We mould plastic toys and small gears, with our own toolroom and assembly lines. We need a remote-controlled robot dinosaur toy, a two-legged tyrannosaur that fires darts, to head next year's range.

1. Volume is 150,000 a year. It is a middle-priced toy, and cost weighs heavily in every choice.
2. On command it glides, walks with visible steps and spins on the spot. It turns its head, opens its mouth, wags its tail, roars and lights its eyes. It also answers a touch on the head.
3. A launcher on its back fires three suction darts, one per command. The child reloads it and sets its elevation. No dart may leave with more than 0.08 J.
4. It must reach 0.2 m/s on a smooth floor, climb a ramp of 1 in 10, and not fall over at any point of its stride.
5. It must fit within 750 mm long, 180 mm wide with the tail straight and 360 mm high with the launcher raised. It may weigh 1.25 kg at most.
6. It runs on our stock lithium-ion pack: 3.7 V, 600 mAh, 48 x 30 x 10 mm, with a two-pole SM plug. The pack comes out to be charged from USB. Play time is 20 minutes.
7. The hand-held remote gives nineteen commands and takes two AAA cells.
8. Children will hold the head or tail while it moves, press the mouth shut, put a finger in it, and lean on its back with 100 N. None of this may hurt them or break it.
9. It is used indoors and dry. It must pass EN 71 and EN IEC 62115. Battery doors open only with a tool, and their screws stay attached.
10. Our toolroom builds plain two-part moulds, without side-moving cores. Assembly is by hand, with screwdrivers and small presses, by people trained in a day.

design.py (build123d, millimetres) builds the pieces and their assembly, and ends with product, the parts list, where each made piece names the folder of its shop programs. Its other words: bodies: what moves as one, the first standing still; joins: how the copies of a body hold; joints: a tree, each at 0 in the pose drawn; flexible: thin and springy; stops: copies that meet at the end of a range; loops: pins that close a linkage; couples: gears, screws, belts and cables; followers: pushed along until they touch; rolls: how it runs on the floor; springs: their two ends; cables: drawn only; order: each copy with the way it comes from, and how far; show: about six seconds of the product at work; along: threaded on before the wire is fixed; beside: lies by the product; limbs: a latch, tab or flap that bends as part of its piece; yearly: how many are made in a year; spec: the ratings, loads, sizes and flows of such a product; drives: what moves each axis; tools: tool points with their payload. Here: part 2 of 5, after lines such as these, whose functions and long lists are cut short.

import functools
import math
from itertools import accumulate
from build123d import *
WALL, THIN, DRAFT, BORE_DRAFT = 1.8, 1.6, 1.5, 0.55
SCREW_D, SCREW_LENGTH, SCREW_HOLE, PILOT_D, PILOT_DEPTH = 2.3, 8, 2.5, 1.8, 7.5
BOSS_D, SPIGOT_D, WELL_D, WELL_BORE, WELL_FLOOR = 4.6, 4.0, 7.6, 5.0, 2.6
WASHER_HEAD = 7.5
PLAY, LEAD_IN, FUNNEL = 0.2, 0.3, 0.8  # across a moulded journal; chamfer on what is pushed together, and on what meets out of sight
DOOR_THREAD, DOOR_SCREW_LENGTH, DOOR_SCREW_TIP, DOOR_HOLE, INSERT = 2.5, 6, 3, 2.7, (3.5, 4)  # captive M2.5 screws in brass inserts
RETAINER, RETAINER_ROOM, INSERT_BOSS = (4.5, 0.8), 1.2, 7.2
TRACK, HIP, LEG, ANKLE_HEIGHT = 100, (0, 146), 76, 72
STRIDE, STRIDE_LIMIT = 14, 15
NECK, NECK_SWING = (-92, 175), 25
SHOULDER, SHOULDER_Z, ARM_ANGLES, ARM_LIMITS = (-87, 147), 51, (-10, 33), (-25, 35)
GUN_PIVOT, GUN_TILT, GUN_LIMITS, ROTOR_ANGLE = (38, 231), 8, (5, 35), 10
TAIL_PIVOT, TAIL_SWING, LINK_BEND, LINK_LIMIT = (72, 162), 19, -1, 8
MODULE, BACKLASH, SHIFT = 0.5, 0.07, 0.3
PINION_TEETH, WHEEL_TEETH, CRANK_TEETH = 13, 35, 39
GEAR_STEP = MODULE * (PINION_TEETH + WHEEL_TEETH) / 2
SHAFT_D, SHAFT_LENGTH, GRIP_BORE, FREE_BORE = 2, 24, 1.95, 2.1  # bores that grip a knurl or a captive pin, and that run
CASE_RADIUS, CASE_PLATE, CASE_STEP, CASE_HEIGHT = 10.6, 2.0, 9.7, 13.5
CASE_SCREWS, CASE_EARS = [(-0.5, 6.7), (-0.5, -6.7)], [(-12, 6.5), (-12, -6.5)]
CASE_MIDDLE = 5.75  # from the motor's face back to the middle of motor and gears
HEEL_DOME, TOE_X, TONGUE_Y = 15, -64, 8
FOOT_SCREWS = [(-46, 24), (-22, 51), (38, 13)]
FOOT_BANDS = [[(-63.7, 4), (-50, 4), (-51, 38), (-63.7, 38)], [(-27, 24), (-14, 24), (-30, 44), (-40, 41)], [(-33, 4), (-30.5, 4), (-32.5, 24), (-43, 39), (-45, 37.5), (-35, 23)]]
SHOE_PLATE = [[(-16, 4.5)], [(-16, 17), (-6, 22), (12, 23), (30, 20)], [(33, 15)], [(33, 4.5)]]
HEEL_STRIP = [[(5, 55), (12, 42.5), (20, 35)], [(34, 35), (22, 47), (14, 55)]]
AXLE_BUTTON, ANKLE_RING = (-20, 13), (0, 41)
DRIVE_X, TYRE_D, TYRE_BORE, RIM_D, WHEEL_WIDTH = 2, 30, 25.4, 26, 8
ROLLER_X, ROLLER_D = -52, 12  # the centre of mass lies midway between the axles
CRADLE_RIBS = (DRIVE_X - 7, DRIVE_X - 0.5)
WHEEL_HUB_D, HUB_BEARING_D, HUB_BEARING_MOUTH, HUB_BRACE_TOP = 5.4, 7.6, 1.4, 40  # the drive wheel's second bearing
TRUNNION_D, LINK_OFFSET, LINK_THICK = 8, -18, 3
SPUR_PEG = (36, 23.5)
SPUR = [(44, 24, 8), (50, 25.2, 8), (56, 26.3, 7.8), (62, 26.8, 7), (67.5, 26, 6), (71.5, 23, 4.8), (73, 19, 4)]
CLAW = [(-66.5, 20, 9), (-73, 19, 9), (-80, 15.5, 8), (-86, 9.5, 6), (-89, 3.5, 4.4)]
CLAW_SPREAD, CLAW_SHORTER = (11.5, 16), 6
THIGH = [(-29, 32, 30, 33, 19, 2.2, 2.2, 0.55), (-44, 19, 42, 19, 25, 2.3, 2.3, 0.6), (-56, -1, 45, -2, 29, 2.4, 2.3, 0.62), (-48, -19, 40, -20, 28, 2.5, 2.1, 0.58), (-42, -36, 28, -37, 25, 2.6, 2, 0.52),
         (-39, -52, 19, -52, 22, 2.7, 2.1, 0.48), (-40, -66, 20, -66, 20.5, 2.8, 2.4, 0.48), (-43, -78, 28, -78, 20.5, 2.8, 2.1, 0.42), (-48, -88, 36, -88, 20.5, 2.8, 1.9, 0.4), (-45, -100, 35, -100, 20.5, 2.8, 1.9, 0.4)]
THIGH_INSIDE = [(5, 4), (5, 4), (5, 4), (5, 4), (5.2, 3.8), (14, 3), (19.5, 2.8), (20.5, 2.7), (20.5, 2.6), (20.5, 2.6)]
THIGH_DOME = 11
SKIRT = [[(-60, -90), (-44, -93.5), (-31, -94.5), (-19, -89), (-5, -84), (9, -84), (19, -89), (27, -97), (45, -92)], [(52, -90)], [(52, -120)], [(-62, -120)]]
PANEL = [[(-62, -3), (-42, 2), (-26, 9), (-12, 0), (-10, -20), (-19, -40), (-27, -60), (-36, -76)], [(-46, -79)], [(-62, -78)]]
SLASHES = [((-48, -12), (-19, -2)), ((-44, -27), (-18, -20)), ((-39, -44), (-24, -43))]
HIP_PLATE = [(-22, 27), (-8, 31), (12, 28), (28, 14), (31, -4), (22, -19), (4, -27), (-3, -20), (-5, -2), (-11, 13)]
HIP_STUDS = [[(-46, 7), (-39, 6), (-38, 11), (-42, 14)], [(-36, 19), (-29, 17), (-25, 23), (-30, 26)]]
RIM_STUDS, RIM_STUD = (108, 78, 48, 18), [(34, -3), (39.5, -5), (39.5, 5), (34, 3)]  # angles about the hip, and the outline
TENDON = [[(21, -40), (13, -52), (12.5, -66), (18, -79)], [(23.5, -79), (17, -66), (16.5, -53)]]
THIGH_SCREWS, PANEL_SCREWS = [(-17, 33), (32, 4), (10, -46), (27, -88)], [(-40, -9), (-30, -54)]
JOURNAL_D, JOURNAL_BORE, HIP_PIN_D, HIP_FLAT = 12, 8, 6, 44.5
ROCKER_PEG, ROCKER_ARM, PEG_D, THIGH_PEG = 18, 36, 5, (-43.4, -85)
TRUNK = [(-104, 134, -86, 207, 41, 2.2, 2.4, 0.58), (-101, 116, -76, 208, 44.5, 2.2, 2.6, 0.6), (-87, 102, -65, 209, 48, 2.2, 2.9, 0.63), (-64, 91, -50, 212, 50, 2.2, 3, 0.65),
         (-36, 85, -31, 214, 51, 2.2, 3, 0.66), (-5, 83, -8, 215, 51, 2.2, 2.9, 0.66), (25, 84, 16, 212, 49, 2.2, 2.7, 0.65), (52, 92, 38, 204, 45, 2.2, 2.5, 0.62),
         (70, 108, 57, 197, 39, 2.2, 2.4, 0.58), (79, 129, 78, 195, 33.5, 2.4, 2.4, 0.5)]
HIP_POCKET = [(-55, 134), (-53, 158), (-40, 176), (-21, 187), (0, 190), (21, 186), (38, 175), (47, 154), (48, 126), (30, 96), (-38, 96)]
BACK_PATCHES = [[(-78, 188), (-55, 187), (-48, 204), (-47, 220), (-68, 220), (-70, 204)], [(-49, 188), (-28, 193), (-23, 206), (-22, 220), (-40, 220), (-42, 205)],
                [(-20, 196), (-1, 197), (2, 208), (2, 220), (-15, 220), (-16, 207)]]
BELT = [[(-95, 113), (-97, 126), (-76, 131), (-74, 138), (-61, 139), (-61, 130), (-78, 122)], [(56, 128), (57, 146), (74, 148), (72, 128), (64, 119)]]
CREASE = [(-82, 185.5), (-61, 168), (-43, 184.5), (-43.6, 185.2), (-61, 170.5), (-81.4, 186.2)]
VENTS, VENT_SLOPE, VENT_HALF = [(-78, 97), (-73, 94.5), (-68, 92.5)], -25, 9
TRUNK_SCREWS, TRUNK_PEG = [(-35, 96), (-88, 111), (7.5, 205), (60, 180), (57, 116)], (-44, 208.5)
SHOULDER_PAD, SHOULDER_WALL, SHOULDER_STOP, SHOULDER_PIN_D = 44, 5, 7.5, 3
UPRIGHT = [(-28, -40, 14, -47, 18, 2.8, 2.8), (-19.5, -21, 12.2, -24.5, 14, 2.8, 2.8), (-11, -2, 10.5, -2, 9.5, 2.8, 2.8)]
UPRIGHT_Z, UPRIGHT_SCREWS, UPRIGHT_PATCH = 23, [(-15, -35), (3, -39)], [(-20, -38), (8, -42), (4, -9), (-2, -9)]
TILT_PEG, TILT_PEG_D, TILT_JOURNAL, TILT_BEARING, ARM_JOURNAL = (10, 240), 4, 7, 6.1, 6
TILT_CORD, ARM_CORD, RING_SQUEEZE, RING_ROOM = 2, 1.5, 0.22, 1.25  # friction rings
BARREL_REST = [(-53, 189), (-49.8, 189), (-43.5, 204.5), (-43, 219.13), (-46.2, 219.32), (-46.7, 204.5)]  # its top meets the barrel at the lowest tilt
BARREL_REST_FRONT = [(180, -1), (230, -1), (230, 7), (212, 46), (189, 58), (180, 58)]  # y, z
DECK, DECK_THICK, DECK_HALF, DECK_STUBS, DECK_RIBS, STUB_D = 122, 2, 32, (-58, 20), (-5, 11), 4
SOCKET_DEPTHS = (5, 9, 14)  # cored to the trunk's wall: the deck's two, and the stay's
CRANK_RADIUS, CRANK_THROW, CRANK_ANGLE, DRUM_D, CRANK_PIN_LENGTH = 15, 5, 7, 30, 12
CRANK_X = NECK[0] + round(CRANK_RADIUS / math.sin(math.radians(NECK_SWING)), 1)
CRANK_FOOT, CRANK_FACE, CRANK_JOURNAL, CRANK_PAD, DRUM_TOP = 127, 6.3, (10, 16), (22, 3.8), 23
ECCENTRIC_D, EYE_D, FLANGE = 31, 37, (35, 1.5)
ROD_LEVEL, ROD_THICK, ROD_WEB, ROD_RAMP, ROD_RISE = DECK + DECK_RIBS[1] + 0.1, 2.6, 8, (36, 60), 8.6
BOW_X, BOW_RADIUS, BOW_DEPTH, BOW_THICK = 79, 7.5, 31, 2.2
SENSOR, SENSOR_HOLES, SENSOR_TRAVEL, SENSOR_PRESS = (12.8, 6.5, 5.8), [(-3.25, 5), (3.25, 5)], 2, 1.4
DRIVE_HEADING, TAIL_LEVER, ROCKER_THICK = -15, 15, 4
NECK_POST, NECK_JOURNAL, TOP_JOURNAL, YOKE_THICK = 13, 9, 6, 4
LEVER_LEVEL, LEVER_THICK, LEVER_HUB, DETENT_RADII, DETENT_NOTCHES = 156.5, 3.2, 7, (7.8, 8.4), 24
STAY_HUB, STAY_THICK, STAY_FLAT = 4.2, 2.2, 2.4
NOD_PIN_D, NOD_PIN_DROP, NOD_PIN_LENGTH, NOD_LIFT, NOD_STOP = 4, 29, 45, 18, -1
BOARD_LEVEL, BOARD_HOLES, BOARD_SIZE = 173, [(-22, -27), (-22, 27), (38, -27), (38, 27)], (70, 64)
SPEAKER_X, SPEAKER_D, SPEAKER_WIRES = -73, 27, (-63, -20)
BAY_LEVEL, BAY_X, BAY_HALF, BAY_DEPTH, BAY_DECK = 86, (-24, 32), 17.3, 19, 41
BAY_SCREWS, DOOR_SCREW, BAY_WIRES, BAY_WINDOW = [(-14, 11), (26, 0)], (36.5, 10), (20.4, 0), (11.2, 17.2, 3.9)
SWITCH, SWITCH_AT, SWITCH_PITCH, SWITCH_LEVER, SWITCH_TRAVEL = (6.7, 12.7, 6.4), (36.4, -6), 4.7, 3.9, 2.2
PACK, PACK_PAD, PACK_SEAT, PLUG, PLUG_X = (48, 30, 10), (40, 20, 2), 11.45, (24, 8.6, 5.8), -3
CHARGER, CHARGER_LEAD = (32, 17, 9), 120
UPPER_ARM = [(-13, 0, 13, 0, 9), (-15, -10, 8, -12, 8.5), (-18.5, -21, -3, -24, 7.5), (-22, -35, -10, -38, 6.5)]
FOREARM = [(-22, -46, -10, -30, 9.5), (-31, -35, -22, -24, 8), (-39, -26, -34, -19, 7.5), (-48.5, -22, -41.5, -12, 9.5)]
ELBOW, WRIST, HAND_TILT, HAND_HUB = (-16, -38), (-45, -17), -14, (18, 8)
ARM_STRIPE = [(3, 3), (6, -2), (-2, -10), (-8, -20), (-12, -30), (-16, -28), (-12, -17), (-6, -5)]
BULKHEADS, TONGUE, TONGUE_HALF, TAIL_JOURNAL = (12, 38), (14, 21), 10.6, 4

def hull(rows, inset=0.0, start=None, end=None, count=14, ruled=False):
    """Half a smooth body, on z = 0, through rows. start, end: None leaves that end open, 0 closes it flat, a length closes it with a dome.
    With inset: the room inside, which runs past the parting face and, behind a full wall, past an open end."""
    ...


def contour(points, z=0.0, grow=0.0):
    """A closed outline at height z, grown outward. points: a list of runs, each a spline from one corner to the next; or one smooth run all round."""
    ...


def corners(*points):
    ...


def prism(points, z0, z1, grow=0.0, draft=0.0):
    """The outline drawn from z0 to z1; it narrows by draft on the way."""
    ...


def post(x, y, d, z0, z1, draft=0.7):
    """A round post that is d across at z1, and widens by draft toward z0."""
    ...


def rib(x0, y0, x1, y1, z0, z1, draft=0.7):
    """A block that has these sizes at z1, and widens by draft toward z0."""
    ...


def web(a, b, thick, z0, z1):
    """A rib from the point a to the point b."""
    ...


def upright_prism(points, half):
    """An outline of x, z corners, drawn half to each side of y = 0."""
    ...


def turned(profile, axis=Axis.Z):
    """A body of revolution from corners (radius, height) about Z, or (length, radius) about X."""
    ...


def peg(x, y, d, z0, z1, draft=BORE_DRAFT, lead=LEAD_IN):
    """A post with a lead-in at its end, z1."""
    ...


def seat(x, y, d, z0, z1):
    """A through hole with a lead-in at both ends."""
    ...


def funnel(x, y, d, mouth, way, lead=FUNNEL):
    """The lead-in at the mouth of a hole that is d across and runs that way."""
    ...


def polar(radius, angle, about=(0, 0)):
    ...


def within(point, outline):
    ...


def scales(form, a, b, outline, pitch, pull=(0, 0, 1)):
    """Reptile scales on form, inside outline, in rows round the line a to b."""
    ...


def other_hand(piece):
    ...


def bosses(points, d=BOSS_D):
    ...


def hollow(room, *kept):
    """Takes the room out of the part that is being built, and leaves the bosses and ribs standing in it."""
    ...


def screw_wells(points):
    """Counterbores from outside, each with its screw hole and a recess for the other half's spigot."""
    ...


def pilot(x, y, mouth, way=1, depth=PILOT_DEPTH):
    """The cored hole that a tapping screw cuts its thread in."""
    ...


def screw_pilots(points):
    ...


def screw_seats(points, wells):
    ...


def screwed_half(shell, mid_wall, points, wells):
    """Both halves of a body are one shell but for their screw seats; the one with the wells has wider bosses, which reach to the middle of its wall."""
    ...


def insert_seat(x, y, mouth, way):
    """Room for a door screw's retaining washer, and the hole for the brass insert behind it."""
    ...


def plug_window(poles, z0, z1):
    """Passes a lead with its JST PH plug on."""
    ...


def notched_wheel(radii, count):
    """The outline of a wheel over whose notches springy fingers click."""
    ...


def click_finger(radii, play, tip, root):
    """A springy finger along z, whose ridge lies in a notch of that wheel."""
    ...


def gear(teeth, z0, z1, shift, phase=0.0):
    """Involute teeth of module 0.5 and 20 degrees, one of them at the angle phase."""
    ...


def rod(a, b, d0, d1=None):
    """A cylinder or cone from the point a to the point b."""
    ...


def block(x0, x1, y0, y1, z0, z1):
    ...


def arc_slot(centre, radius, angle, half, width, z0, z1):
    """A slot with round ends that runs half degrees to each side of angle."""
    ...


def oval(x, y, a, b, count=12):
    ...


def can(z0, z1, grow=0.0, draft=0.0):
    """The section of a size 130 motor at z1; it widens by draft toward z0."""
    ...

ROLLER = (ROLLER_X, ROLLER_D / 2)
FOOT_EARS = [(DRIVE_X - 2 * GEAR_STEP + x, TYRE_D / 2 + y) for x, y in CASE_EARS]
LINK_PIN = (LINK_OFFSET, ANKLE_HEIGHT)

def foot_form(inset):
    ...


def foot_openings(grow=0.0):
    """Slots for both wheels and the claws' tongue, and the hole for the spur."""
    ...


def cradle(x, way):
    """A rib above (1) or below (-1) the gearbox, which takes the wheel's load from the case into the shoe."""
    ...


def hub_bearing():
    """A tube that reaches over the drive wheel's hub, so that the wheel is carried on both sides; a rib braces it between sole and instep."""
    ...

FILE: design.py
def foot_half(inner):
    """Shoe and shin in one, with the ankle's trunnion; the gearbox is screwed to the outer half, and the screws go in through the inner one, in which the drive wheel's hub runs."""
    side = WHEEL_WIDTH / 2 + 0.3
    kept = [*bosses(FOOT_SCREWS, WELL_D if inner else BOSS_D), post(*ROLLER, 4.2, 40, side), web((ROLLER_X, 2), ROLLER, 2.6, 40, side + 0.2), post(*LINK_PIN, 6, 40, LINK_THICK / 2 + 0.2), post(*SPUR_PEG, 4.4, 40, 2.1)]
    if inner:
        kept += [hub_bearing()]
    else:
        kept += [post(x, y, BOSS_D, 40, CASE_MIDDLE + CASE_PLATE) for x, y in FOOT_EARS]
        kept += [cradle(x, way) for x in CRADLE_RIBS for way in (1, -1)]
    with BuildPart() as part:
        add(foot_form(0))
        add([foot_form(-0.6) & prism(outline, 0, 40, draft=1) for outline in (*(corners(*band) for band in FOOT_BANDS), SHOE_PLATE, HEEL_STRIP)])
        add([post(*AXLE_BUTTON, 15, 22.4, 24.6, 20), post(*AXLE_BUTTON, 9, 24, 25.4, 30), peg(0, ANKLE_HEIGHT, TRUNNION_D - 0.1, 9, 17)])
        add([Pos(*ANKLE_RING) * turned([(r - 2, 9), (r + 1, 9), (r, top), (r - 1, top)]) for r, top in ((9.5, 15.7), (5.5, 16.1))])
        hollow(foot_form(THIN), *kept)
        add(foot_openings(), mode=Mode.SUBTRACT)
        add([post(*ROLLER, SHAFT_D + 0.02, 0, 9.2, BORE_DRAFT), post(*LINK_PIN, 3.02, 0, 8.2, BORE_DRAFT), post(0, ANKLE_HEIGHT, TRUNNION_D - 3.2, 18, 13)], mode=Mode.SUBTRACT)
        screw_seats(FOOT_SCREWS, inner)
        if inner:
            add(post(*SPUR_PEG, 2.7, 0, 5, BORE_DRAFT), mode=Mode.SUBTRACT)
        else:
            add(peg(*SPUR_PEG, 2.5, 3, -4.6))
            add([pilot(x, y, CASE_MIDDLE + CASE_PLATE) for x, y in FOOT_EARS], mode=Mode.SUBTRACT)
    return part.part


@functools.cache
def make_left_foot_outer():
    return foot_half(False)


@functools.cache
def make_right_foot_inner():
    return foot_half(True)


def make_right_foot_outer():
    return other_hand(make_left_foot_outer())


def make_left_foot_inner():
    return other_hand(make_right_foot_inner())


def talon(stations):
    """A curved, tapering claw with a blunt tip, through (x, y, z, diameter)."""
    line, rings = Edge.make_spline([s[:3] for s in stations]), []
    for k in range(13):
        step, share = divmod(min(k / 12, 0.999) * (len(stations) - 1), 1)
        radius, heading = (stations[int(step)][3] * (1 - share) + stations[int(step) + 1][3] * share) / 2, line % (k / 12)
        rings.append((Plane(line @ (k / 12), x_dir=Vector(0, 0, 1) - heading * heading.Z, z_dir=heading), radius))
    wires = [plane.location * contour(oval(0, 0, radius, radius)) for plane, radius in rings]
    tip = [plane.location * contour(oval(0, 0, radius * size, radius * size), radius * ahead) for ahead, size in ((0.55, 0.8), (0.9, 0.35)) for plane, radius in rings[-1:]]
    return Solid.make_loft(wires + tip)


def claw_line(side):
    """Stations of the middle claw (0) or an outer one (1, -1)."""
    steps = len(CLAW) - 1
    return [(x + abs(side) * CLAW_SHORTER * (k / steps) ** 2, y, side * (CLAW_SPREAD[0] + (CLAW_SPREAD[1] - CLAW_SPREAD[0]) * k / steps), d) for k, (x, y, d) in enumerate(CLAW)]


def make_claws():
    """Three soft claws on one knuckle, trapped between the foot's halves."""
    knuckle = [(-18.8, TONGUE_Y), (-18.4, 14), (-17, 20), (-11, 25), (0, 26.5), (11, 25), (17, 20), (18.4, 14)], [(18.8, TONGUE_Y)]
    with BuildPart() as part:
        add(Plane.ZY.offset(-TOE_X + 0.1).location * prism(list(knuckle), 0, 5.5, draft=8))
        add([talon(claw_line(side)) for side in (-1, 0, 1)])
        add([block(TOE_X - 3, TOE_X + 4.6, TONGUE_Y, TONGUE_Y + 2, -10, 10), block(TOE_X + 2.4, TOE_X + 4.6, TONGUE_Y, TONGUE_Y + 6, -10, 10)])  # hooks behind the toe's wall
    return part.part


def make_spur():
    """The heel claw; it hangs on a peg inside the foot."""
    with BuildPart() as part:
        add(talon([(x, y, 0, d) for x, y, d in SPUR]))
        add(block(SPUR_PEG[0] - 3, SPUR[0][0] + 1, SPUR_PEG[1] - 2.6, SPUR_PEG[1] + 2.6, -2, 2))
        add(post(*SPUR_PEG, 2.7, -3, 3, 0), mode=Mode.SUBTRACT)
    return part.part


def make_drive_wheel():
    half, rim, hub, root = WHEEL_WIDTH / 2, RIM_D / 2, CASE_MIDDLE - 0.2, WHEEL_HUB_D / 2
    with BuildPart() as part:
        add(turned([(0, -half), (root - 0.1, -half), (root, -0.8), (rim - 1.6, -0.8), (rim - 1.5, -half), (rim - 0.5, -half), (rim - 0.07, 0.5 - half), (rim, half - 1), (rim + 1, half - 1), (rim + 1, half),
                    (rim - 1.5, half), (rim - 1.6, 0.8), (root, 0.8), (root - 0.1, hub), (0, hub)]))
        add(seat(0, 0, GRIP_BORE, -half, hub), mode=Mode.SUBTRACT)
    return part.part


def make_tyre():
    """Stretched over the wheel's rim."""
    with BuildPart() as part:
        add(turned([(TYRE_BORE / 2 - 0.07, -WHEEL_WIDTH / 2), (TYRE_D / 2, -WHEEL_WIDTH / 2), (TYRE_D / 2, WHEEL_WIDTH / 2 - 1), (TYRE_BORE / 2, WHEEL_WIDTH / 2 - 1)]))
        fillet(part.edges().filter_by(GeomType.CIRCLE).group_by(SortBy.RADIUS)[-1], 0.8)
    return part.part


def make_roller():
    """The free wheel under the toes."""
    half, rim = WHEEL_WIDTH / 2, ROLLER_D / 2
    profile = [(FREE_BORE / 2, half - LEAD_IN), (FREE_BORE / 2 + LEAD_IN, half), (2.5, half), (2.6, 0.8), (rim - 1.6, 0.8), (rim - 1.5, half), (rim - 0.1, half)]
    with BuildPart() as part:
        add(turned([*profile, (rim, 0), *((r, -z) for r, z in profile[::-1])]))
    return part.part


# ================================================================ thigh, about the hip
HIP_PINS = [(LINK_OFFSET, 0), (-LINK_OFFSET, 0)]
HIP_GAP = TRACK / 2 - HIP_FLAT  # from the thigh's parting face to the trunk


@functools.cache
def thigh_form(inset, inner=False):
    rows = [(*r[:4], depth, n, n, 0.5) for r, (depth, n) in zip(THIGH, THIGH_INSIDE)] if inner else THIGH
    return hull(rows, inset, start=THIGH_DOME, count=18)


def skirt_cut(grow=0.0, z=-1):
    return prism(SKIRT, z, 34, grow + 0.01 * z, draft=-0.6)


def panel_cut(grow=0.0, z=-1):
    return prism(PANEL, z, 34, grow + 0.01 * z, draft=-0.6)


def panel_outline(grow=0.0):
    return prism(PANEL, -1, 34, grow - 0.07, draft=0.6)


def ankle_socket():
    return post(0, -LEG, TRUNNION_D + 3.4, 40, 13.5), post(0, -LEG, TRUNNION_D + PLAY - 0.1, 13, 17.4, BORE_DRAFT)


@functools.cache
def make_left_thigh_outer():
    """Carries the raised hip plate, a row of studs and the tendon, and is cut away for the scaled panel."""
    boss, bore = ankle_socket()
    reliefs = [prism(outline, 4, 40, draft=1) for outline in (HIP_PLATE, TENDON, *(corners(*stud) for stud in HIP_STUDS))]
    reliefs += [Rot(0, 0, angle) * prism(corners(*RIM_STUD), 4, 40, draft=1) for angle in RIM_STUDS]
    with BuildPart() as part:
        add(thigh_form(0))
        add(thigh_form(-0.7) & Compound(reliefs))
        hollow(thigh_form(WALL), *bosses([*THIGH_SCREWS, THIGH_PEG]), boss)
        add([skirt_cut(), panel_cut(), bore], mode=Mode.SUBTRACT)
        add(peg(*THIGH_PEG, 2.2, 0, -3, 0))
        screw_pilots(THIGH_SCREWS)
    return part.part


def slash(a, b):
    a, b = Vector(*a), Vector(*b)
    side = (b - a).normalized().cross(Vector(0, 0, 2.2))
    return corners(*((p.X, p.Y) for p in (a, a + (b - a) * 0.45 + side, b, a + (b - a) * 0.6 - side)))


@functools.cache
def make_left_thigh_panel():
    """Scaled, with three slashes; screwed on from inside the thigh."""
    form = thigh_form(0)
    plates = [s for s in scales(form, (-14, 12), (-14, -80), PANEL, 5) if not any(within(s.center(), slash(*ends)) for ends in SLASHES)]
    with BuildPart() as part:
        add(form)
        hollow(thigh_form(WALL), *bosses(PANEL_SCREWS))
        screw_pilots(PANEL_SCREWS)
        add(plates)
        add(Compound([prism(slash(*ends), 6, 40, draft=-1) for ends in SLASHES]) - thigh_form(0.65), mode=Mode.SUBTRACT)
        add(panel_outline(), mode=Mode.INTERSECT)
    return part.part


@functools.cache
def make_right_thigh_inner():
    """Turns on the hip connector; its peg reaches into the trunk and works the rocker."""
    boss, bore = ankle_socket()
    with BuildPart() as part:
        add(thigh_form(0, True))
        hollow(thigh_form(WALL, True), *bosses(THIGH_SCREWS + PANEL_SCREWS, WELL_D), *bosses([THIGH_PEG]), boss)
        add([post(0, 0, JOURNAL_D + 3.6, HIP_GAP - 0.15, -1.6), peg(0, ROCKER_PEG, PEG_D - 0.1, 3.6, TRACK / 2 - ROCKER_ARM + 3)])
        add([skirt_cut(), bore, post(*THIGH_PEG, 2.25, -1, 3.4, BORE_DRAFT), post(0, 0, JOURNAL_D + PLAY - 0.15, -3, 8, BORE_DRAFT)], mode=Mode.SUBTRACT)
        add([arc_slot((0, 0), abs(LINK_OFFSET), angle, STRIDE_LIMIT - math.degrees(PLAY / abs(LINK_OFFSET)), HIP_PIN_D + 2 * PLAY, -1, 8) for angle in (0, 180)], mode=Mode.SUBTRACT)  # end the stride
        screw_wells(THIGH_SCREWS + PANEL_SCREWS)
    return part.part


def make_right_thigh_outer():
    return other_hand(make_left_thigh_outer())


def make_right_thigh_panel():
    return other_hand(make_left_thigh_panel())


def make_left_thigh_inner():
    return other_hand(make_right_thigh_inner())


def make_hip_connector():
    """Lies inside the thigh and is screwed to the trunk; the foot's wires run through its journal. z points to the trunk."""
    with BuildPart() as part:
        with BuildSketch(Plane.XY.offset(-4.8)):
            SlotCenterToCenter(2 * abs(LINK_OFFSET), 11)
            Circle(JOURNAL_D / 2 + 3)
        extrude(amount=3)
        add([peg(0, 0, JOURNAL_D - 0.15, -2, HIP_GAP + WALL), *(peg(x, y, HIP_PIN_D - 0.05, -2, HIP_GAP) for x, y in HIP_PINS)])
        add([post(0, 0, JOURNAL_BORE, 9, -5), *(pilot(x, y, HIP_GAP, -1) for x, y in HIP_PINS)], mode=Mode.SUBTRACT)
    return part.part


def make_leg_link():
    """Runs beside the thigh's own line from hip to ankle, and so keeps the sole level."""
    with BuildPart() as part:
        with BuildSketch():
            Circle(HIP_PIN_D / 2 + 2)
            with Locations((0, -LEG)):
                Circle(3.6)
            with Locations((0, -LEG / 2)):
                Rectangle(5.5, LEG)
        extrude(amount=LINK_THICK / 2, both=True)
        add([seat(0, y, d + PLAY, -LINK_THICK / 2, LINK_THICK / 2) for y, d in ((0, HIP_PIN_D + 0.06), (-LEG, 3))], mode=Mode.SUBTRACT)
    return part.part


# ================================================================ trunk
UPRIGHT_POCKET = corners(*((GUN_PIVOT[0] + x, GUN_PIVOT[1] + y) for x, y in (UPRIGHT[0][:2], UPRIGHT[0][2:4], UPRIGHT[2][2:4], UPRIGHT[2][:2])))
UPRIGHT_HOLES = [(GUN_PIVOT[0] + x, GUN_PIVOT[1] + y) for x, y in UPRIGHT_SCREWS]
UPRIGHT_WIRES = (GUN_PIVOT[0] - 6, GUN_PIVOT[1] - 38)


@functools.cache
def trunk_hull(inset):
    return hull(TRUNK, inset, count=20)


def hip_pocket(inset):
    """Its wall leans outward from the flat that the thigh swings over."""
    floor, lean = HIP_FLAT - inset, math.tan(math.radians(40))
    rims = [contour(HIP_POCKET, z, 0.4 * inset + (z - floor) * lean).edge() for z in (floor, 56)]
    return Solid.make_loft([Wire([rim.trim(0, 0.75), rim.trim(0.75, 1)]) for rim in rims], True)


def trunk_pockets(inset):
    """For thigh, arm and upright."""
    shoulder = post(*SHOULDER, 27 + 1.2 * inset, 60, SHOULDER_PAD - inset, 30)
    return hip_pocket(inset), shoulder, prism(UPRIGHT_POCKET, UPRIGHT_Z - inset, 60, inset + 0.3, draft=-1)


@functools.cache
def trunk_form(inset):
    return trunk_hull(inset).cut(*trunk_pockets(inset))


def ring_seat(x, y, journal, cord, mouth, way):
    """Squeezes an O-ring on that journal behind a lead-in; the ring runs dry, as a brake."""
    seat_r, free_r = journal / 2 + cord * (1 - RING_SQUEEZE), journal / 2 + cord + 0.05
    return Pos(x, y, mouth) * turned([(r, way * z) for r, z in ((0, -1), (free_r, -1), (free_r, 0), (seat_r, 0.3 * cord), (seat_r, cord * RING_ROOM), (0, cord * RING_ROOM))])


def shoulder_pad(inset):
    return post(*SHOULDER, 20 - 2 * inset, 29 - 2 * inset, SHOULDER_PAD + 0.2 - inset, 3)


def trunk_openings(grow=0.0):
    """Speaker slots and the battery box's window."""
    vents = [Pos(x, y) * Rot(0, 0, VENT_SLOPE) * rib(-0.8 - grow, -6, 0.8 + grow, 4, -1, VENT_HALF + grow) for x, y in VENTS]
    return [*vents, rib(BAY_X[0] - 0.2 - grow, 70, BAY_DECK + 0.2 + grow, 102, -1, BAY_HALF + 0.3 + grow)]


def back_window(patch, grow=0.0, z=-1):
    return prism(corners(*patch), z, 61, grow + 0.3 - 0.01 * z, draft=0.6)


def barrel_rest():
    """A rib across the back, on the shell between two of the panels' windows; the launcher's barrel lands on it at its lowest tilt."""
    return prism(corners(*BARREL_REST), 0, 59, draft=0.6) & Plane.YZ.offset(-60).location * prism(corners(*BARREL_REST_FRONT), 0, 20)


@functools.cache
def trunk_shell():
    """Pockets for thigh, arm and upright outside; sockets for chassis and neck stay and shelves for the tail's pivot inside."""
    x, y = TAIL_PIVOT
    shelves = [rib(x - 5, y - 31.5, x + 4.5, y - 29, 60, -2), rib(x - 5, y + 28, x + 4.5, y + 30.5, 60, -2)]
    stubs = [(x, DECK + 1) for x in DECK_STUBS] + [(DECK_STUBS[0], STAY_LEVEL + STAY_HUB - STAY_THICK / 2)]
    sockets = [post(*stub, 7.4, 60, DECK_HALF + 0.2) for stub in stubs]
    shoulder = post(*SHOULDER, 11, 60, SHOULDER_PAD - SHOULDER_WALL)
    plates = [s for belt in BELT for s in scales(trunk_hull(0), (belt[0][0] - 3, 150), (belt[0][0] + 36, 150), belt, 5)]
    thigh_pocket, *pockets = trunk_pockets(0)
    with BuildPart() as part:
        add([trunk_hull(0).cut(*pockets), shoulder_pad(0), barrel_rest()])
        hollow(trunk_form(WALL) + shoulder_pad(WALL), *bosses([*TRUNK_SCREWS, TRUNK_PEG]), *shelves, *sockets, shoulder)
        add([*trunk_openings(), *(back_window(patch) for patch in BACK_PATCHES), rod((x, y - 32, 0), (x, y + 31, 0), TAIL_JOURNAL + PLAY + 0.05)], mode=Mode.SUBTRACT)
        add([post(*stub, STUB_D + 0.2 - 0.02 * depth, 30, DECK_HALF + depth, BORE_DRAFT) for stub, depth in zip(stubs, SOCKET_DEPTHS)], mode=Mode.SUBTRACT)
        add([funnel(*stub, STUB_D + 0.1, DECK_HALF + 0.2, 1) for stub in stubs], mode=Mode.SUBTRACT)
        add([post(*HIP, JOURNAL_D, 30, 60, 0), *(post(HIP[0] + x, HIP[1], SCREW_HOLE, 30, 60, 0) for x, _ in HIP_PINS)], mode=Mode.SUBTRACT)
        add(arc_slot(HIP, ROCKER_PEG, 90, STRIDE_LIMIT + 2, PEG_D + 1, 30, 60), mode=Mode.SUBTRACT)
        middle, half = sum(ARM_LIMITS) / 2, (ARM_LIMITS[1] - ARM_LIMITS[0]) / 2
        add([post(*SHOULDER, ARM_JOURNAL + PLAY - 0.1, 60, SHOULDER_PAD - SHOULDER_WALL - 0.5, BORE_DRAFT), ring_seat(*SHOULDER, ARM_JOURNAL, ARM_CORD, SHOULDER_PAD + 0.2, -1)], mode=Mode.SUBTRACT)
        add([arc_slot(SHOULDER, SHOULDER_STOP, middle, half - math.degrees(0.1 / SHOULDER_STOP), SHOULDER_PIN_D + PLAY, SHOULDER_PAD - 3, 60)], mode=Mode.SUBTRACT)
        add([*(post(x, y, SCREW_HOLE, 18, 30, 0) for x, y in UPRIGHT_HOLES), Pos(*UPRIGHT_WIRES) * plug_window(3, 18, 30)], mode=Mode.SUBTRACT)
        add([thigh_pocket, prism(corners(*CREASE), 20, 60, 0.2, draft=-0.6) - trunk_hull(0.45)], mode=Mode.SUBTRACT)
        add(plates)
    return part.part


def trunk_half(left):
    half = screwed_half(trunk_shell(), trunk_hull(WALL / 2), TRUNK_SCREWS, left)
    with BuildPart() as part:
        add(half)
        if left:
            add(post(*TRUNK_PEG, 2.25, -1, 3.4, BORE_DRAFT), mode=Mode.SUBTRACT)
        else:
            add(peg(*TRUNK_PEG, 2.2, 0, -3, 0))
    return part.part


def make_trunk_left():
    return trunk_half(True)


def make_trunk_right():
    return other_hand(trunk_half(False))


@functools.cache
def make_left_back_panel():
    """Three scaled bands on one strip; it goes into the trunk's windows from inside."""
    face, strip = trunk_hull(0.4), corners((BACK_PATCHES[0][0][0] + 1, 197), (0, 198.5), (0, 203), (BACK_PATCHES[0][0][0] + 3, 202))
    plates = [s for patch in BACK_PATCHES for s in scales(face, (patch[0][0] + 2, 170), (patch[3][0], 170), patch, 6)]
    with BuildPart() as part:
        add(face)
        add(plates)
        add(block(-120, 90, 70, 230, -1, 60).cut(*(back_window(patch, -0.12, 0.05) for patch in BACK_PATCHES)), mode=Mode.SUBTRACT)
        add(trunk_hull(WALL + 0.1) & prism(strip, 10, 60))
        hollow(trunk_hull(WALL + 1.4))
    return part.part


def make_right_back_panel():
    return other_hand(make_left_back_panel())


@functools.cache
def upright_form(inset):
    return hull(UPRIGHT, inset, end=13, count=6)


@functools.cache
def make_left_upright():
    """One of the two horns on the back that the launcher tilts between; a washer screw in its recess keeps it on the trunnion."""
    with BuildPart() as part:
        add(upright_form(0))
        hollow(upright_form(THIN), *bosses(UPRIGHT_SCREWS), *bosses([(0, 0)], 13), *bosses([polar(*TILT_PEG)], TILT_PEG_D + 1), web((0, 0), polar(*TILT_PEG), 3.2, 20, -2))
        add(peg(*polar(*TILT_PEG), TILT_PEG_D, 0, -2, 0))
        add([post(0, 0, TILT_JOURNAL + PLAY - 0.15, -1, 7, BORE_DRAFT), post(0, 0, WASHER_HEAD + 0.5, 20, TILT_BEARING), ring_seat(0, 0, TILT_JOURNAL, TILT_CORD, 0, 1)], mode=Mode.SUBTRACT)
        add([pilot(x, y, 0) for x, y in UPRIGHT_SCREWS], mode=Mode.SUBTRACT)
        add(scales(upright_form(0), (-3, -42), (-3, -6), UPRIGHT_PATCH, 4))
    return part.part


def make_right_upright():
    return other_hand(make_left_upright())


# ================================================================ chassis and linkage
CRANK = (CRANK_X, 0)
CRANK_PIN, DRUM = polar(CRANK_RADIUS, CRANK_ANGLE, CRANK), polar(CRANK_THROW, CRANK_ANGLE, CRANK)
NECK_YAW = math.degrees(math.atan2(CRANK_PIN[1], CRANK_PIN[0] - NECK[0]))
CRANK_PINION = polar(MODULE * (CRANK_TEETH + PINION_TEETH) / 2, DRIVE_HEADING, CRANK)
NECK_MOTOR = polar(2 * GEAR_STEP, DRIVE_HEADING, CRANK_PINION)
NECK_DRIVE = Pos(*NECK_MOTOR) * Rot(0, 0, DRIVE_HEADING + 180) * Rot(180, 0, 0)
NECK_EARS = [tuple((NECK_DRIVE * Pos(*ear)).position)[:2] for ear in CASE_EARS]
ROD_END = polar(TAIL_LEVER, 90 - TAIL_SWING, (TAIL_PIVOT[0], 0))
ROD_LENGTH = math.dist(DRUM, ROD_END)
NOD_PIN = (math.dist(DRUM, (NECK[0], 0)) - (DRUM_D + NOD_PIN_D) / 2, -NOD_PIN_DROP)
ROCKER_LEVEL, STAY_LEVEL = HIP[1] + ROCKER_PEG - ROCKER_THICK / 2, NECK[1] + YOKE_THICK / 2 + 0.2
CRANK_PIN_SEAT, FLANGE_LEVEL = LEVER_LEVEL + LEVER_THICK + 1 - CRANK_FOOT - CRANK_PIN_LENGTH, ROD_LEVEL + ROD_THICK + 0.3 - CRANK_FOOT
# x, y, then the diameter and the level of the top of each step: a shoulder, and the journals above it
PIVOT_POSTS = [(NECK[0], 0, [(NECK_POST, LEVER_LEVEL), (NECK_JOURNAL, STAY_LEVEL), (TOP_JOURNAL, STAY_LEVEL + STAY_HUB)]),
               (*CRANK, [(CRANK_JOURNAL[0] + 3.6, CRANK_FOOT), (CRANK_JOURNAL[0], CRANK_FOOT + CRANK_JOURNAL[1]), (TOP_JOURNAL, CRANK_FOOT + DRUM_TOP + 0.2)]),
               (HIP[0], 0, [(10, ROCKER_LEVEL), (5, ROCKER_LEVEL + ROCKER_THICK + 0.2)])]
SENSOR_ON_DECK = Pos(CRANK_X, CRANK_THROW + EYE_D / 2 - SENSOR_PRESS + SENSOR_TRAVEL + 0.2, ROD_LEVEL + ROD_THICK / 2 - SENSOR[2] / 2 - DECK)


def post_hollows(grow=0.0):
    """The cores of the chassis' tall posts, from below."""
    cones = [(NECK[0], 0, NECK_POST - 4.4, LEVER_LEVEL - 2.2), (NECK[0], 0, NECK_JOURNAL - 5, STAY_LEVEL - 2), (*CRANK, CRANK_JOURNAL[0] - 4.8, CRANK_FOOT + CRANK_JOURNAL[1] - 1.8), (HIP[0], 0, 6.8, ROCKER_LEVEL - 1.8)]
    cones += [(x, y, 3.2, BOARD_LEVEL - 7) for x, y in BOARD_HOLES]
    return [post(x, y, d + 2 * grow, -6, level - DECK + grow, 1) for x, y, d, level in cones]


def stub(x, side, z):
    """Goes into a socket of the trunk."""
    return Pos(x, 0, z) * Rot(-90 * side, 0, 0) * peg(0, 0, STUB_D, DECK_HALF - 6, DECK_HALF + 4.5, 0, FUNNEL)

def make_chassis():
    """The ribbed deck in the trunk: pivots for yoke, crank and rocker and posts for board and centre switch above; speaker, battery box and power switch below.
    The tail rod's eye slides on the ribs that brace the crank's post."""
    edge = [(NECK[0] - 7.6, 4), (NECK[0] + 1, 13), (-72, 28), (-64, DECK_HALF), (44, DECK_HALF)]
    (under, over), rim = DECK_RIBS, DECK_HALF - 1.2
    ribs = [web((HIP[0], -rim), (HIP[0], rim), 1.4, 1, over)]
    ribs += [web(polar(CRANK_PAD[0] / 2 - 0.2, angle, CRANK), polar(reach, angle, CRANK), 1.4, 1, over) for angle, reach in ((40, 48), (90, 31), (135, 28), (180, 30), (225, 28), (270, 31), (305, 37.6))]
    for side in (1, -1):
        corner, brace = (edge[3][0], side * rim), (BOARD_HOLES[3][0], side * BOARD_HOLES[3][1])
        ribs += [web((NECK[0], 0), corner, 1.4, 1, over), post(*corner, 1.8, 1, over)]
        ribs += [web(a, b, 1.4, 1, end) for a, b in ((corner, (edge[4][0] - 1, side * rim)), ((HIP[0], 0), brace)) for end in (under, over)]
    with BuildPart() as part:
        with BuildSketch():
            Polygon(*edge[::-1], *((x, -y) for x, y in edge), align=None)
        extrude(amount=DECK_THICK)
        add([*ribs, post(*CRANK, CRANK_PAD[0], 1, CRANK_PAD[1])])
        add(SENSOR_ON_DECK * rib(-SENSOR[0] / 2 - 4, -SENSOR_TRAVEL - 1, SENSOR[0] / 2 + 0.4, 12, 5, 0), mode=Mode.SUBTRACT)
        add([stub(x, side, 1) for x in DECK_STUBS for side in (1, -1)])
        add([SENSOR_ON_DECK * feature for x, y in SENSOR_HOLES for feature in (post(x, y, 4, 1 - SENSOR_ON_DECK.position.Z, 0), peg(x, y, 1.9, -1, SENSOR[2] - 1, 0))])
        add([post(SWITCH_AT[0] + side * 2.5, SWITCH_AT[1] + side * SWITCH_PITCH / 2, 3, 1, BAY_LEVEL + WALL + SWITCH[2] + 0.05 - DECK) for side in (1, -1)])  # keep the power switch in its pocket
        for x, y, steps in PIVOT_POSTS:
            add(post(x, y, steps[0][0], 1, steps[0][1] - DECK, 1))
            add([peg(x, y, d - 0.02 * (top - foot), foot - 1 - DECK, top - DECK) for (_, foot), (d, top) in zip(steps, steps[1:])])
        add(rib(NECK[0] - 6, -4, NECK[0] - STAY_FLAT, 4, STAY_LEVEL + 6 - DECK, STAY_LEVEL - DECK), mode=Mode.SUBTRACT)  # the flat that clocks the stay
        add([post(x, y, 6.4, 1, BOARD_LEVEL - DECK, 1) for x, y in BOARD_HOLES] + [post(x, y, BOSS_D, 1, 7) for x, y in NECK_EARS])
        add([post(x, y, BOSS_D, 1, BAY_LEVEL + BAY_DEPTH - DECK) for x, y in BAY_SCREWS] + [post(SPEAKER_X, 0, SPEAKER_D + 2.6, 1, -5)])
        add([post(SPEAKER_X, 0, SPEAKER_D + 0.1, -6, -3, 0), post(SPEAKER_X, 0, SPEAKER_D - 1, -4, 0), *post_hollows()], mode=Mode.SUBTRACT)
        add([NECK_DRIVE * can(-3, 1, 1.3), NECK_DRIVE * block(-10.4, 2 * GEAR_STEP, -3, 3, -3, 1), post(*CRANK_PINION, 8.4, 5, -1)], mode=Mode.SUBTRACT)
        add([post(*SPEAKER_WIRES, 7.6, -1, 3, 0), rib(SPEAKER_X - 2, -20, SPEAKER_X + 2, -10, -6, 0)], mode=Mode.SUBTRACT)  # the way for the speaker's lead and its plug
        add([pilot(x, y, steps[-1][1] - DECK, -1, 8.8) for x, y, steps in PIVOT_POSTS], mode=Mode.SUBTRACT)
        add([pilot(x, y, BOARD_LEVEL - DECK, -1) for x, y in BOARD_HOLES] + [pilot(x, y, 0) for x, y in NECK_EARS] + [pilot(x, y, BAY_LEVEL + BAY_DEPTH - DECK) for x, y in BAY_SCREWS], mode=Mode.SUBTRACT)
    return part.part


def make_neck_stay():
    """Ties the top of the neck's post to both halves of the trunk, so that a push on the head goes into the shell."""
    bar, floor = DECK_STUBS[0] - NECK[0], STAY_HUB - STAY_THICK
    edge = [(0, 6), (bar - 6.5, 8.5), (bar - 4, DECK_HALF), (bar + 4, DECK_HALF), (bar + 9, 6)]
    with BuildPart() as part:
        with BuildSketch(Plane.XY.offset(floor)):
            Polygon(*edge[::-1], *((x, -y) for x, y in edge), align=None)
            Circle(6.5)
        extrude(amount=STAY_THICK)
        add([post(0, 0, 11, floor + 1, 0), *(stub(bar, side, STAY_HUB - STAY_THICK / 2) for side in (1, -1))])
        add([web((7, 0), (bar + 7, 0), 1.4, floor + 1, STAY_HUB + 3), web((bar, 7 - DECK_HALF), (bar, DECK_HALF - 7), 1.4, floor + 1, STAY_HUB + 3)])
        add(seat(0, 0, TOP_JOURNAL + 0.08, 0, STAY_HUB) - block(-6, -STAY_FLAT - 0.05, -4, 4, -1, 6), mode=Mode.SUBTRACT)
    return part.part


def bearing_bore(x, y, d, z0, z1):
    """Runs on a drafted journal that is d across at its foot."""
    return post(x, y, d + PLAY - 0.02 * (z1 + 1 - z0), z0 - 1, z1 + 1, BORE_DRAFT)


def make_crank():
    """Gear, eccentric for the tail rod under the flange that keeps its eye down, drum for the nod, and the tower of the pin that swings the neck."""
    tower, floor, (journal, length) = LEVER_LEVEL - 0.6 - CRANK_FOOT, CRANK_FACE + THIN, CRANK_JOURNAL
    with BuildPart() as part:
        add([gear(CRANK_TEETH, 0, CRANK_FACE, -SHIFT), peg(CRANK_THROW, 0, ECCENTRIC_D - 0.08, FLANGE_LEVEL, CRANK_FACE, 0.8), post(CRANK_THROW, 0, FLANGE[0], FLANGE_LEVEL, FLANGE_LEVEL + FLANGE[1], 0)])
        add(post(CRANK_THROW, 0, DRUM_D - 0.2, floor, DRUM_TOP))
        add(post(CRANK_THROW, 0, DRUM_D - 3.4, DRUM_TOP + 1, floor - 0.1), mode=Mode.SUBTRACT)
        add([post(0, 0, journal + 3, floor - 1, length + 1.9), post(0, 0, TOP_JOURNAL + 3, length, DRUM_TOP), post(CRANK_RADIUS, 0, 6, floor - 1, tower), rib(CRANK_RADIUS, -2.8, CRANK_THROW + DRUM_D / 2 - 1.2, 2.8, floor - 1, DRUM_TOP)])
        add([bearing_bore(0, 0, TOP_JOURNAL, length, DRUM_TOP), bearing_bore(0, 0, journal, 0, length - 0.7)], mode=Mode.SUBTRACT)
        add([post(CRANK_RADIUS, 0, 3.3, 0, CRANK_PIN_SEAT - THIN), post(CRANK_RADIUS, 0, 2.93, CRANK_PIN_SEAT, tower + 1, 0)], mode=Mode.SUBTRACT)
    return part.part


def make_centre_switch():
    """Its face on y = 0."""
    long, deep, thick = SENSOR
    with BuildPart() as part:
        add([block(-long / 2, long / 2, 0, deep, 0, thick), *(block(x - 0.25, x + 0.25, deep, deep + 2.5, thick / 2 - 0.5, thick / 2 + 0.5) for x in (-2.5, 2.5))])
        add([*(post(x, y, 2, -1, thick + 1, 0) for x, y in SENSOR_HOLES), block(-1.55, 1.55, -1, SENSOR_TRAVEL + 1.6, thick / 2 - 1.05, thick / 2 + 1.05)], mode=Mode.SUBTRACT)
    return part.part


def make_centre_switch_plunger():
    with BuildPart() as part:
        add(block(-1.5, 1.5, -SENSOR_TRAVEL - 0.2, 1.5, SENSOR[2] / 2 - 1, SENSOR[2] / 2 + 1))
        fillet(part.edges().filter_by(Axis.Z).group_by(Axis.Y)[0], 1.2)
    return part.part


def make_neck_lever():
    """Turns on the chassis' front post; the crank pin runs in its slot, and its notched hub drives the yoke."""
    reach, hub = CRANK_X - NECK[0], notched_wheel(DETENT_RADII, DETENT_NOTCHES)
    with BuildPart() as part:
        with BuildSketch():
            Circle(DETENT_RADII[1] + 0.5)
            with Locations(((reach + CRANK_RADIUS + 1) / 2, 0)):
                SlotCenterToCenter(reach + CRANK_RADIUS + 1, 9)
            with Locations((reach, 0)):
                SlotCenterToCenter(2 * CRANK_RADIUS + 2, 3 + PLAY, mode=Mode.SUBTRACT)
        extrude(amount=LEVER_THICK)
        extrude(hub, amount=LEVER_HUB)
        add(bearing_bore(0, 0, NECK_JOURNAL, 0, LEVER_HUB), mode=Mode.SUBTRACT)
    return part.part


def make_neck_yoke():
    """The neck nods on its trunnions. Its four fingers click over the lever's notches at about 0.25 N m, when the head is held or turned by hand."""
    half, foot = YOKE_THICK / 2, LEVER_LEVEL + LEVER_HUB - NECK[1]
    finger = click_finger(DETENT_RADII, 0.1, LEVER_LEVEL + LEVER_THICK + 0.4 - NECK[1], -1)
    with BuildPart() as part:
        with BuildSketch():
            Circle(10.6)
            Rectangle(30, 19.6, mode=Mode.INTERSECT)
        extrude(amount=half, both=True)
        add([post(0, 0, NECK_JOURNAL + 2.8, 0, foot, 0.6), rod((0, -14, 0), (0, 14, 0), YOKE_THICK - 0.1)])
        with PolarLocations(0, 4, 45):
            add(finger)
        add(bearing_bore(0, 0, NECK_JOURNAL - 0.02 * LEVER_HUB, foot, half), mode=Mode.SUBTRACT)
    return part.part


def rod_step(grow=0.0):
    """What lies under the tail rod where it rises over the belly."""
    (x0, x1), high = ROD_RAMP, ROD_RISE + grow
    return Plane.XZ.offset(-30).location * prism(corners((-30, -5), (-30, grow), (x0, grow), (x1, high), (ROD_LENGTH + 9, high), (ROD_LENGTH + 9, -5)), 0, 70)


def make_tail_rod():
    """From the crank's eccentric to the lever of the tail connector; its eye presses the centre switch once a turn.
    The bow is a spring of about 1 N/mm: it swings the tail, and gives to a hand on the tail or a finger at its root."""
    front, rear, bend = (BOW_X - BOW_RADIUS, 4), (BOW_X + BOW_RADIUS, 0), BOW_RADIUS - BOW_DEPTH
    ways = [[(0, 0), (28, 9), (58, 7), (front[0] - 2, front[1])], [(rear[0] + 2, rear[1]), (ROD_LENGTH, 0)]]  # passes the neck motor
    tower, top, half = TAIL_PIVOT[1] - 1.5 - ROD_LEVEL, ROD_RISE + ROD_THICK + ROD_WEB, BOW_THICK / 2
    webs = [web(a, b, 1.6, 0, top + 1) for way in ways for a, b in zip(way, way[1:])] + [post(x, y, 2, 0, top + 1) for x, y in ways[0][1:-1]]
    root = half + (top - ROD_RISE) * math.tan(math.radians(0.7))
    ring = Pos(BOW_X, bend) * turned([(BOW_RADIUS - root, ROD_RISE), (BOW_RADIUS + root, ROD_RISE), (BOW_RADIUS + half, top), (BOW_RADIUS - half, top)])
    with BuildPart() as part:
        with BuildSketch():
            Circle(EYE_D / 2)
            for a, b in (run for way in ways for run in zip(way, way[1:])):
                SlotCenterPoint(((a[0] + b[0]) / 2, (a[1] + b[1]) / 2), b, 6)
            with Locations((ROD_LENGTH, 0)):
                Circle(4.4)
            Circle((ECCENTRIC_D + PLAY) / 2, mode=Mode.SUBTRACT)
        extrude(amount=ROD_THICK + ROD_RISE)
        add([rod_step(), block(-30, 140, -25, 25, ROD_THICK, 20) - rod_step(ROD_THICK)], mode=Mode.SUBTRACT)
        add((Compound(webs[0].fuse(*webs[1:]).solids()) & rod_step(ROD_THICK + ROD_WEB) & block(EYE_D / 2, 140, -25, 25, 0, 20)) - rod_step(1))
        add([ring & block(0, 140, -40, bend, 0, 20), *(web((x, bend), (x, y + 3), BOW_THICK, ROD_RISE, top) for x, y in (front, rear))])
        add([web((x, y), (x + way * 3, y), 1.6, ROD_RISE + 1, top) for (x, y), way in ((front, -1), (rear, 1))])
        add([post(ROD_LENGTH, 0, 7, ROD_RISE + 1, tower), peg(ROD_LENGTH, 0, 4.55, tower, tower + 3.2)])
        add([post(ROD_LENGTH, 0, 4, -1, tower - 5), pilot(ROD_LENGTH, 0, tower + 3.2, -1, 8.8)], mode=Mode.SUBTRACT)
    return part.part


def make_rocker():
    """Its forks take a peg of each thigh, so that one leg goes back as far as the other goes forward."""
    with BuildPart() as part:
        with BuildSketch():
            Circle(6)
            Rectangle(7, 2 * ROCKER_ARM - 14)
            with Locations((0, ROCKER_ARM - 8), (0, 8 - ROCKER_ARM)):
                Rectangle(PEG_D + 8, 4)
            with GridLocations(PEG_D + 5, 2 * ROCKER_ARM - 7, 2, 2):
                Rectangle(3, 7)
            with GridLocations(PEG_D + PLAY + 4.4, 2 * ROCKER_ARM, 2, 2):
                Circle(2.2)
        extrude(amount=ROCKER_THICK)
        add(seat(0, 0, 5 + PLAY, 0, ROCKER_THICK), mode=Mode.SUBTRACT)
    return part.part


def make_tail_connector():
    """Swings between the trunk's halves; the tail is plugged on its cross-shaped tongue and caught by two barbs. A gusset leads the tail's load to both pins."""
    (front, rear), (wide, high) = BULKHEADS, (size / 2 for size in TONGUE)
    barb = [(front, TONGUE_HALF - 2.3), (rear + 7, TONGUE_HALF - 1.6), (rear + 7, TONGUE_HALF - 0.4), (rear + 3, TONGUE_HALF + 1.6), (rear + 2.1, TONGUE_HALF + 1.6), (rear + 2, TONGUE_HALF), (front, TONGUE_HALF)]
    with BuildPart() as part:
        with BuildSketch():
            with Locations((front / 2 - 2.1, 0)):
                Rectangle(front + 3.8, 2 * TONGUE_HALF + 4)
            with Locations(((rear + 7) / 2, 0)):
                Rectangle(rear + 7, 2 * wide)
            with Locations((0, TAIL_LEVER / 2)):
                SlotCenterToCenter(TAIL_LEVER, 8.4, rotation=90)
            for side in (1, -1):
                Polygon(*[(x - 0.3 * (x == front), y * side) for x, y in barb][::side], align=None)
            with Locations((0, TAIL_LEVER)):
                Circle((4.6 + PLAY) / 2, mode=Mode.SUBTRACT)
        extrude(amount=1.5, both=True)
        for way, end in ((1, 27.8), (-1, 28.85)):
            gusset = [(-3.6, 0), (rear + 6.5, 0), (rear + 6.2, high - 2), (rear + 3, high), (front - 0.4, high), (front - 0.5, high + 2), (3.3, 23), (3.2, end), (-3.2, end)]
            add([upright_prism([(x, way * z) for x, z in gusset], 2) & rib(-9, -0.9, 60, 0.9, 0, way * 30, 0.6), rib(-0.8, -3, 0.8, 3, 0, way * end, 0.6)])
            add(peg(0, 0, TAIL_JOURNAL - 0.05, 0, way * (end + 2.6), lead=0.5))
    return part.part


def make_main_board():
    with BuildPart() as part:
        with BuildSketch():
            with Locations(((BOARD_HOLES[0][0] + BOARD_HOLES[2][0]) / 2, 0)):
                RectangleRounded(*BOARD_SIZE, 2)
            with Locations(*BOARD_HOLES):
                Circle(2.7 / 2, mode=Mode.SUBTRACT)
        extrude(amount=1.6)
    return part.part


def make_speaker():
    with BuildPart() as part:
        add(turned([(0, 1), (SPEAKER_D / 2 - 1.5, 0.4), (SPEAKER_D / 2 - 1.5, 0), (SPEAKER_D / 2, 0), (SPEAKER_D / 2, 2), (9, 2.6), (7, 2.6), (7, 4.8), (0, 4.8)]))
    return part.part


# ================================================================ battery bay, its rim on z = 0
def bay_form(inset):
    return prism(corners((BAY_X[0], -BAY_HALF), (BAY_X[1], -BAY_HALF), (BAY_X[1], BAY_HALF), (BAY_X[0], BAY_HALF)), -inset, BAY_DEPTH - inset, -inset, draft=0.7)


def door_notch(grow=0.0):
    return block(BAY_X[0] - 1, BAY_X[0] + 3, -4.2 - grow, 4.2 + grow, -1, 2 + grow)


def make_battery_box():
    """The pack's foam pad lies on its ribs, and the plug between them; the switch sits beside it."""
    (x, y), (wide, long, _), slot = SWITCH_AT, SWITCH, SWITCH_LEVER / 2 + PLAY
    ribs = [rib(BAY_X[0], side * 5.2 - 0.6, BAY_X[1], side * 5.2 + 0.6, BAY_DEPTH, PACK_SEAT) for side in (1, -1)]
    ribs += [rib(BAY_X[0], side * 10 - 0.6, BAY_X[1] - THIN - PACK[0] - 0.7, side * 10 + 0.6, BAY_DEPTH, -2) for side in (1, -1)]
    ribs += [web((PLUG_X + end * (PLUG[0] / 2 + 0.9), side * 3), (PLUG_X + end * (PLUG[0] / 2 + 0.9), side * 5.2), 1.2, BAY_DEPTH, PACK_SEAT) for end in (1, -1) for side in (1, -1)]
    with BuildPart() as part:
        add([bay_form(0), block(BAY_X[1] - 1, BAY_DECK, -BAY_HALF, BAY_HALF, 0, WALL), post(*DOOR_SCREW, INSERT_BOSS, 1, 7.8), rib(BAY_X[1] - 1, DOOR_SCREW[1] - 2, DOOR_SCREW[0], DOOR_SCREW[1] + 2, 1, 7.4),
             rib(BAY_X[1] - 1, y - long / 2 - 1.3, BAY_DECK - 0.1, y + long / 2 + 1.3, 1, WALL + 3)])
        hollow(bay_form(THIN), *ribs)
        add([block(x - wide / 2 - 0.1, x + wide / 2 + 0.1, y - long / 2 - 0.1, y + long / 2 + 0.1, WALL, 8), block(x - slot, x + slot, y - slot - SWITCH_TRAVEL / 2, y + slot + SWITCH_TRAVEL / 2, -1, 3), door_notch()], mode=Mode.SUBTRACT)
        add([*insert_seat(*DOOR_SCREW, 0, 1), *(post(x, y, SCREW_HOLE, 12, 22, 0) for x, y in BAY_SCREWS)], mode=Mode.SUBTRACT)
        x0, x1, half = BAY_WINDOW  # the lead's JST XH plug goes through the window, and its wires slide through the slit into their hole
        add([block(x0, x1, -half, half, BAY_DEPTH - THIN - 0.1, 22), block(x1 - 1, BAY_WIRES[0], -0.65, 0.65, BAY_DEPTH - THIN - 0.1, 22), post(*BAY_WIRES, 3, 12, 22, 0)], mode=Mode.SUBTRACT)
    return part.part


def make_battery_door():
    with BuildPart() as part:
        add([block(BAY_X[0], BAY_X[1] - 0.5, -BAY_HALF, BAY_HALF, -THIN, 0), block(BAY_X[1] - 1, BAY_DECK, DOOR_SCREW[1] - 5, BAY_HALF, -THIN, 0)])
        add([block(BAY_X[0], BAY_X[0] + 2, -4, 4, 0, 1.8), block(BAY_X[0] - 2.4, BAY_X[0], -4, 4, 0.6, 1.8)])  # hooks over the belly's edge
        add(post(*DOOR_SCREW, DOOR_HOLE, -3, 1, 0), mode=Mode.SUBTRACT)
    return part.part


def make_battery():
    with BuildPart() as part:
        Box(*PACK, align=(Align.CENTER, Align.CENTER, Align.MIN))
        fillet(part.edges().filter_by(Axis.X), 2)
    return part.part


def make_battery_pad():
    """Keeps the pack from rattling and from the plug, and gives if it swells."""
    with BuildPart() as part:
        Box(*PACK_PAD, align=(Align.CENTER, Align.CENTER, Align.MIN))
    return part.part


def make_battery_plug():
    """JST SM, two poles at 2.5 mm, mated."""
    with BuildPart() as part:
        Box(*PLUG, align=(Align.CENTER, Align.CENTER, Align.MIN))
        add(block(-PLUG[0], -2, 3.2, 5, -1, PLUG[2] + 1), mode=Mode.SUBTRACT)
    return part.part


def make_charger():
    """The charge circuit in its USB-A plug, whose shell is 12 x 4.5."""
    with BuildPart() as part:
        Box(*CHARGER, align=(Align.MIN, Align.CENTER, Align.MIN))
        fillet(part.edges().filter_by(Axis.X), 2.5)
        add(block(-12, 0, -6, 6, CHARGER[2] / 2 - 2.25, CHARGER[2] / 2 + 2.25))
        add(block(-13, -3, -5.7, 5.7, CHARGER[2] / 2, CHARGER[2] / 2 + 1.95), mode=Mode.SUBTRACT)
    return part.part


def make_charger_socket():
    """JST SM, two poles; it takes the pack's plug."""
    with BuildPart() as part:
        Box(PLUG[0] * 2 / 3, *PLUG[1:], align=(Align.MIN, Align.CENTER, Align.MIN))
        add(block(6, PLUG[0], -3.2, 3.2, 0.8, PLUG[2] - 0.8), mode=Mode.SUBTRACT)
    return part.part


def make_cable_tie():
    """Drawn tight round the battery's leads, it takes the pull on the plug."""
    with BuildPart() as part:
        add([post(0, 0, 4.8, 0, 2.5, 0), block(-2.2, 2.2, 1.4, 5.2, 0, 4)])
        add(post(0, 0, 2.6, -1, 5, 0), mode=Mode.SUBTRACT)
    return part.part


def make_switch_body():
    half, reach = SWITCH_LEVER / 2, SWITCH_TRAVEL / 2
    with BuildPart() as part:
        Box(*SWITCH, align=(Align.CENTER, Align.CENTER, Align.MIN))
        add([block(-0.3, 0.3, k * SWITCH_PITCH - 0.6, k * SWITCH_PITCH + 0.6, SWITCH[2] - 1, SWITCH[2] + 5) for k in (-1, 0, 1)])
        add([block(-half - 0.1, half + 0.1, -half - reach, half + reach, -1, 1), block(-2.6, 2.6, -3 - reach, 3 + reach, 0.6, 3.2)], mode=Mode.SUBTRACT)
    return part.part


def make_switch_slider():
    half = SWITCH_LEVER / 2
    with BuildPart() as part:
        add([block(-half, half, -half, half, -5, 1), block(-2.5, 2.5, -3, 3, 0.65, 3.1)])
    return part.part


# ================================================================ arm, about the shoulder
ARM_INSIDE = SHOULDER_Z - SHOULDER_PAD
ARM_SEAT = ARM_INSIDE + SHOULDER_WALL + 0.15  # the screw's washer seats on the journal's end


@functools.cache
def arm_form(inset, inner=False):
    upper = [(*r[:4], min(r[4], ARM_INSIDE - 0.4) - 0.02 * k) for k, r in enumerate(UPPER_ARM)] if inner else UPPER_ARM
    return hull(upper, inset, start=13, end=4, count=8) + (hull(FOREARM[:3], inset, start=10, end=2.5, count=6) if inset > 1 else hull(FOREARM, inset, start=10, end=6, count=9))


def wrist_gap(grow=0.0):
    return post(*WRIST, HAND_HUB[0] + 0.8 + 2 * grow, -1, HAND_HUB[1] / 2 + 0.2 + grow)


def arm_half(inner):
    """Upper arm and forearm in one, forked at the wrist; the inner half has the shoulder's journal."""
    key = Pos(*WRIST) * Rot(0, 0, HAND_TILT) * block(-1.6, 1.6, -1.6, 1.6, 0, 6.7)
    with BuildPart() as part:
        add(arm_form(0, inner))
        if not inner:
            add(arm_form(-0.5) & prism(ARM_STRIPE, 4, 14))
        hollow(arm_form(THIN, inner), wrist_gap(THIN), *bosses([ELBOW], WELL_D if inner else BOSS_D), *bosses([(0, 7)]), *bosses([(0, 0)] if inner else [], 6))
        if inner:
            add([post(0, 0, 11, 5.4, ARM_INSIDE - 0.2, 0), peg(0, 0, ARM_JOURNAL - 0.08, 6, ARM_SEAT), peg(0, 7, 2.2, 0.1, -3, 0)])
            add([post(SHOULDER_STOP, 0, SHOULDER_PIN_D + 1.6, 3.6, ARM_INSIDE - 0.2), peg(SHOULDER_STOP, 0, SHOULDER_PIN_D, 6, ARM_INSIDE + 1.5)])
        add([wrist_gap(), key, pilot(0, 0, ARM_SEAT, -1, 8.8) if inner else post(0, 7, 2.25, -1, 3.4, BORE_DRAFT)], mode=Mode.SUBTRACT)
        screw_seats([ELBOW], inner)
    return part.part


@functools.cache
def make_left_arm_outer():
    return arm_half(False)


@functools.cache
def make_right_arm_inner():
    return arm_half(True)


def make_right_arm_outer():
    return other_hand(make_left_arm_outer())


def make_left_arm_inner():
    return other_hand(make_right_arm_inner())
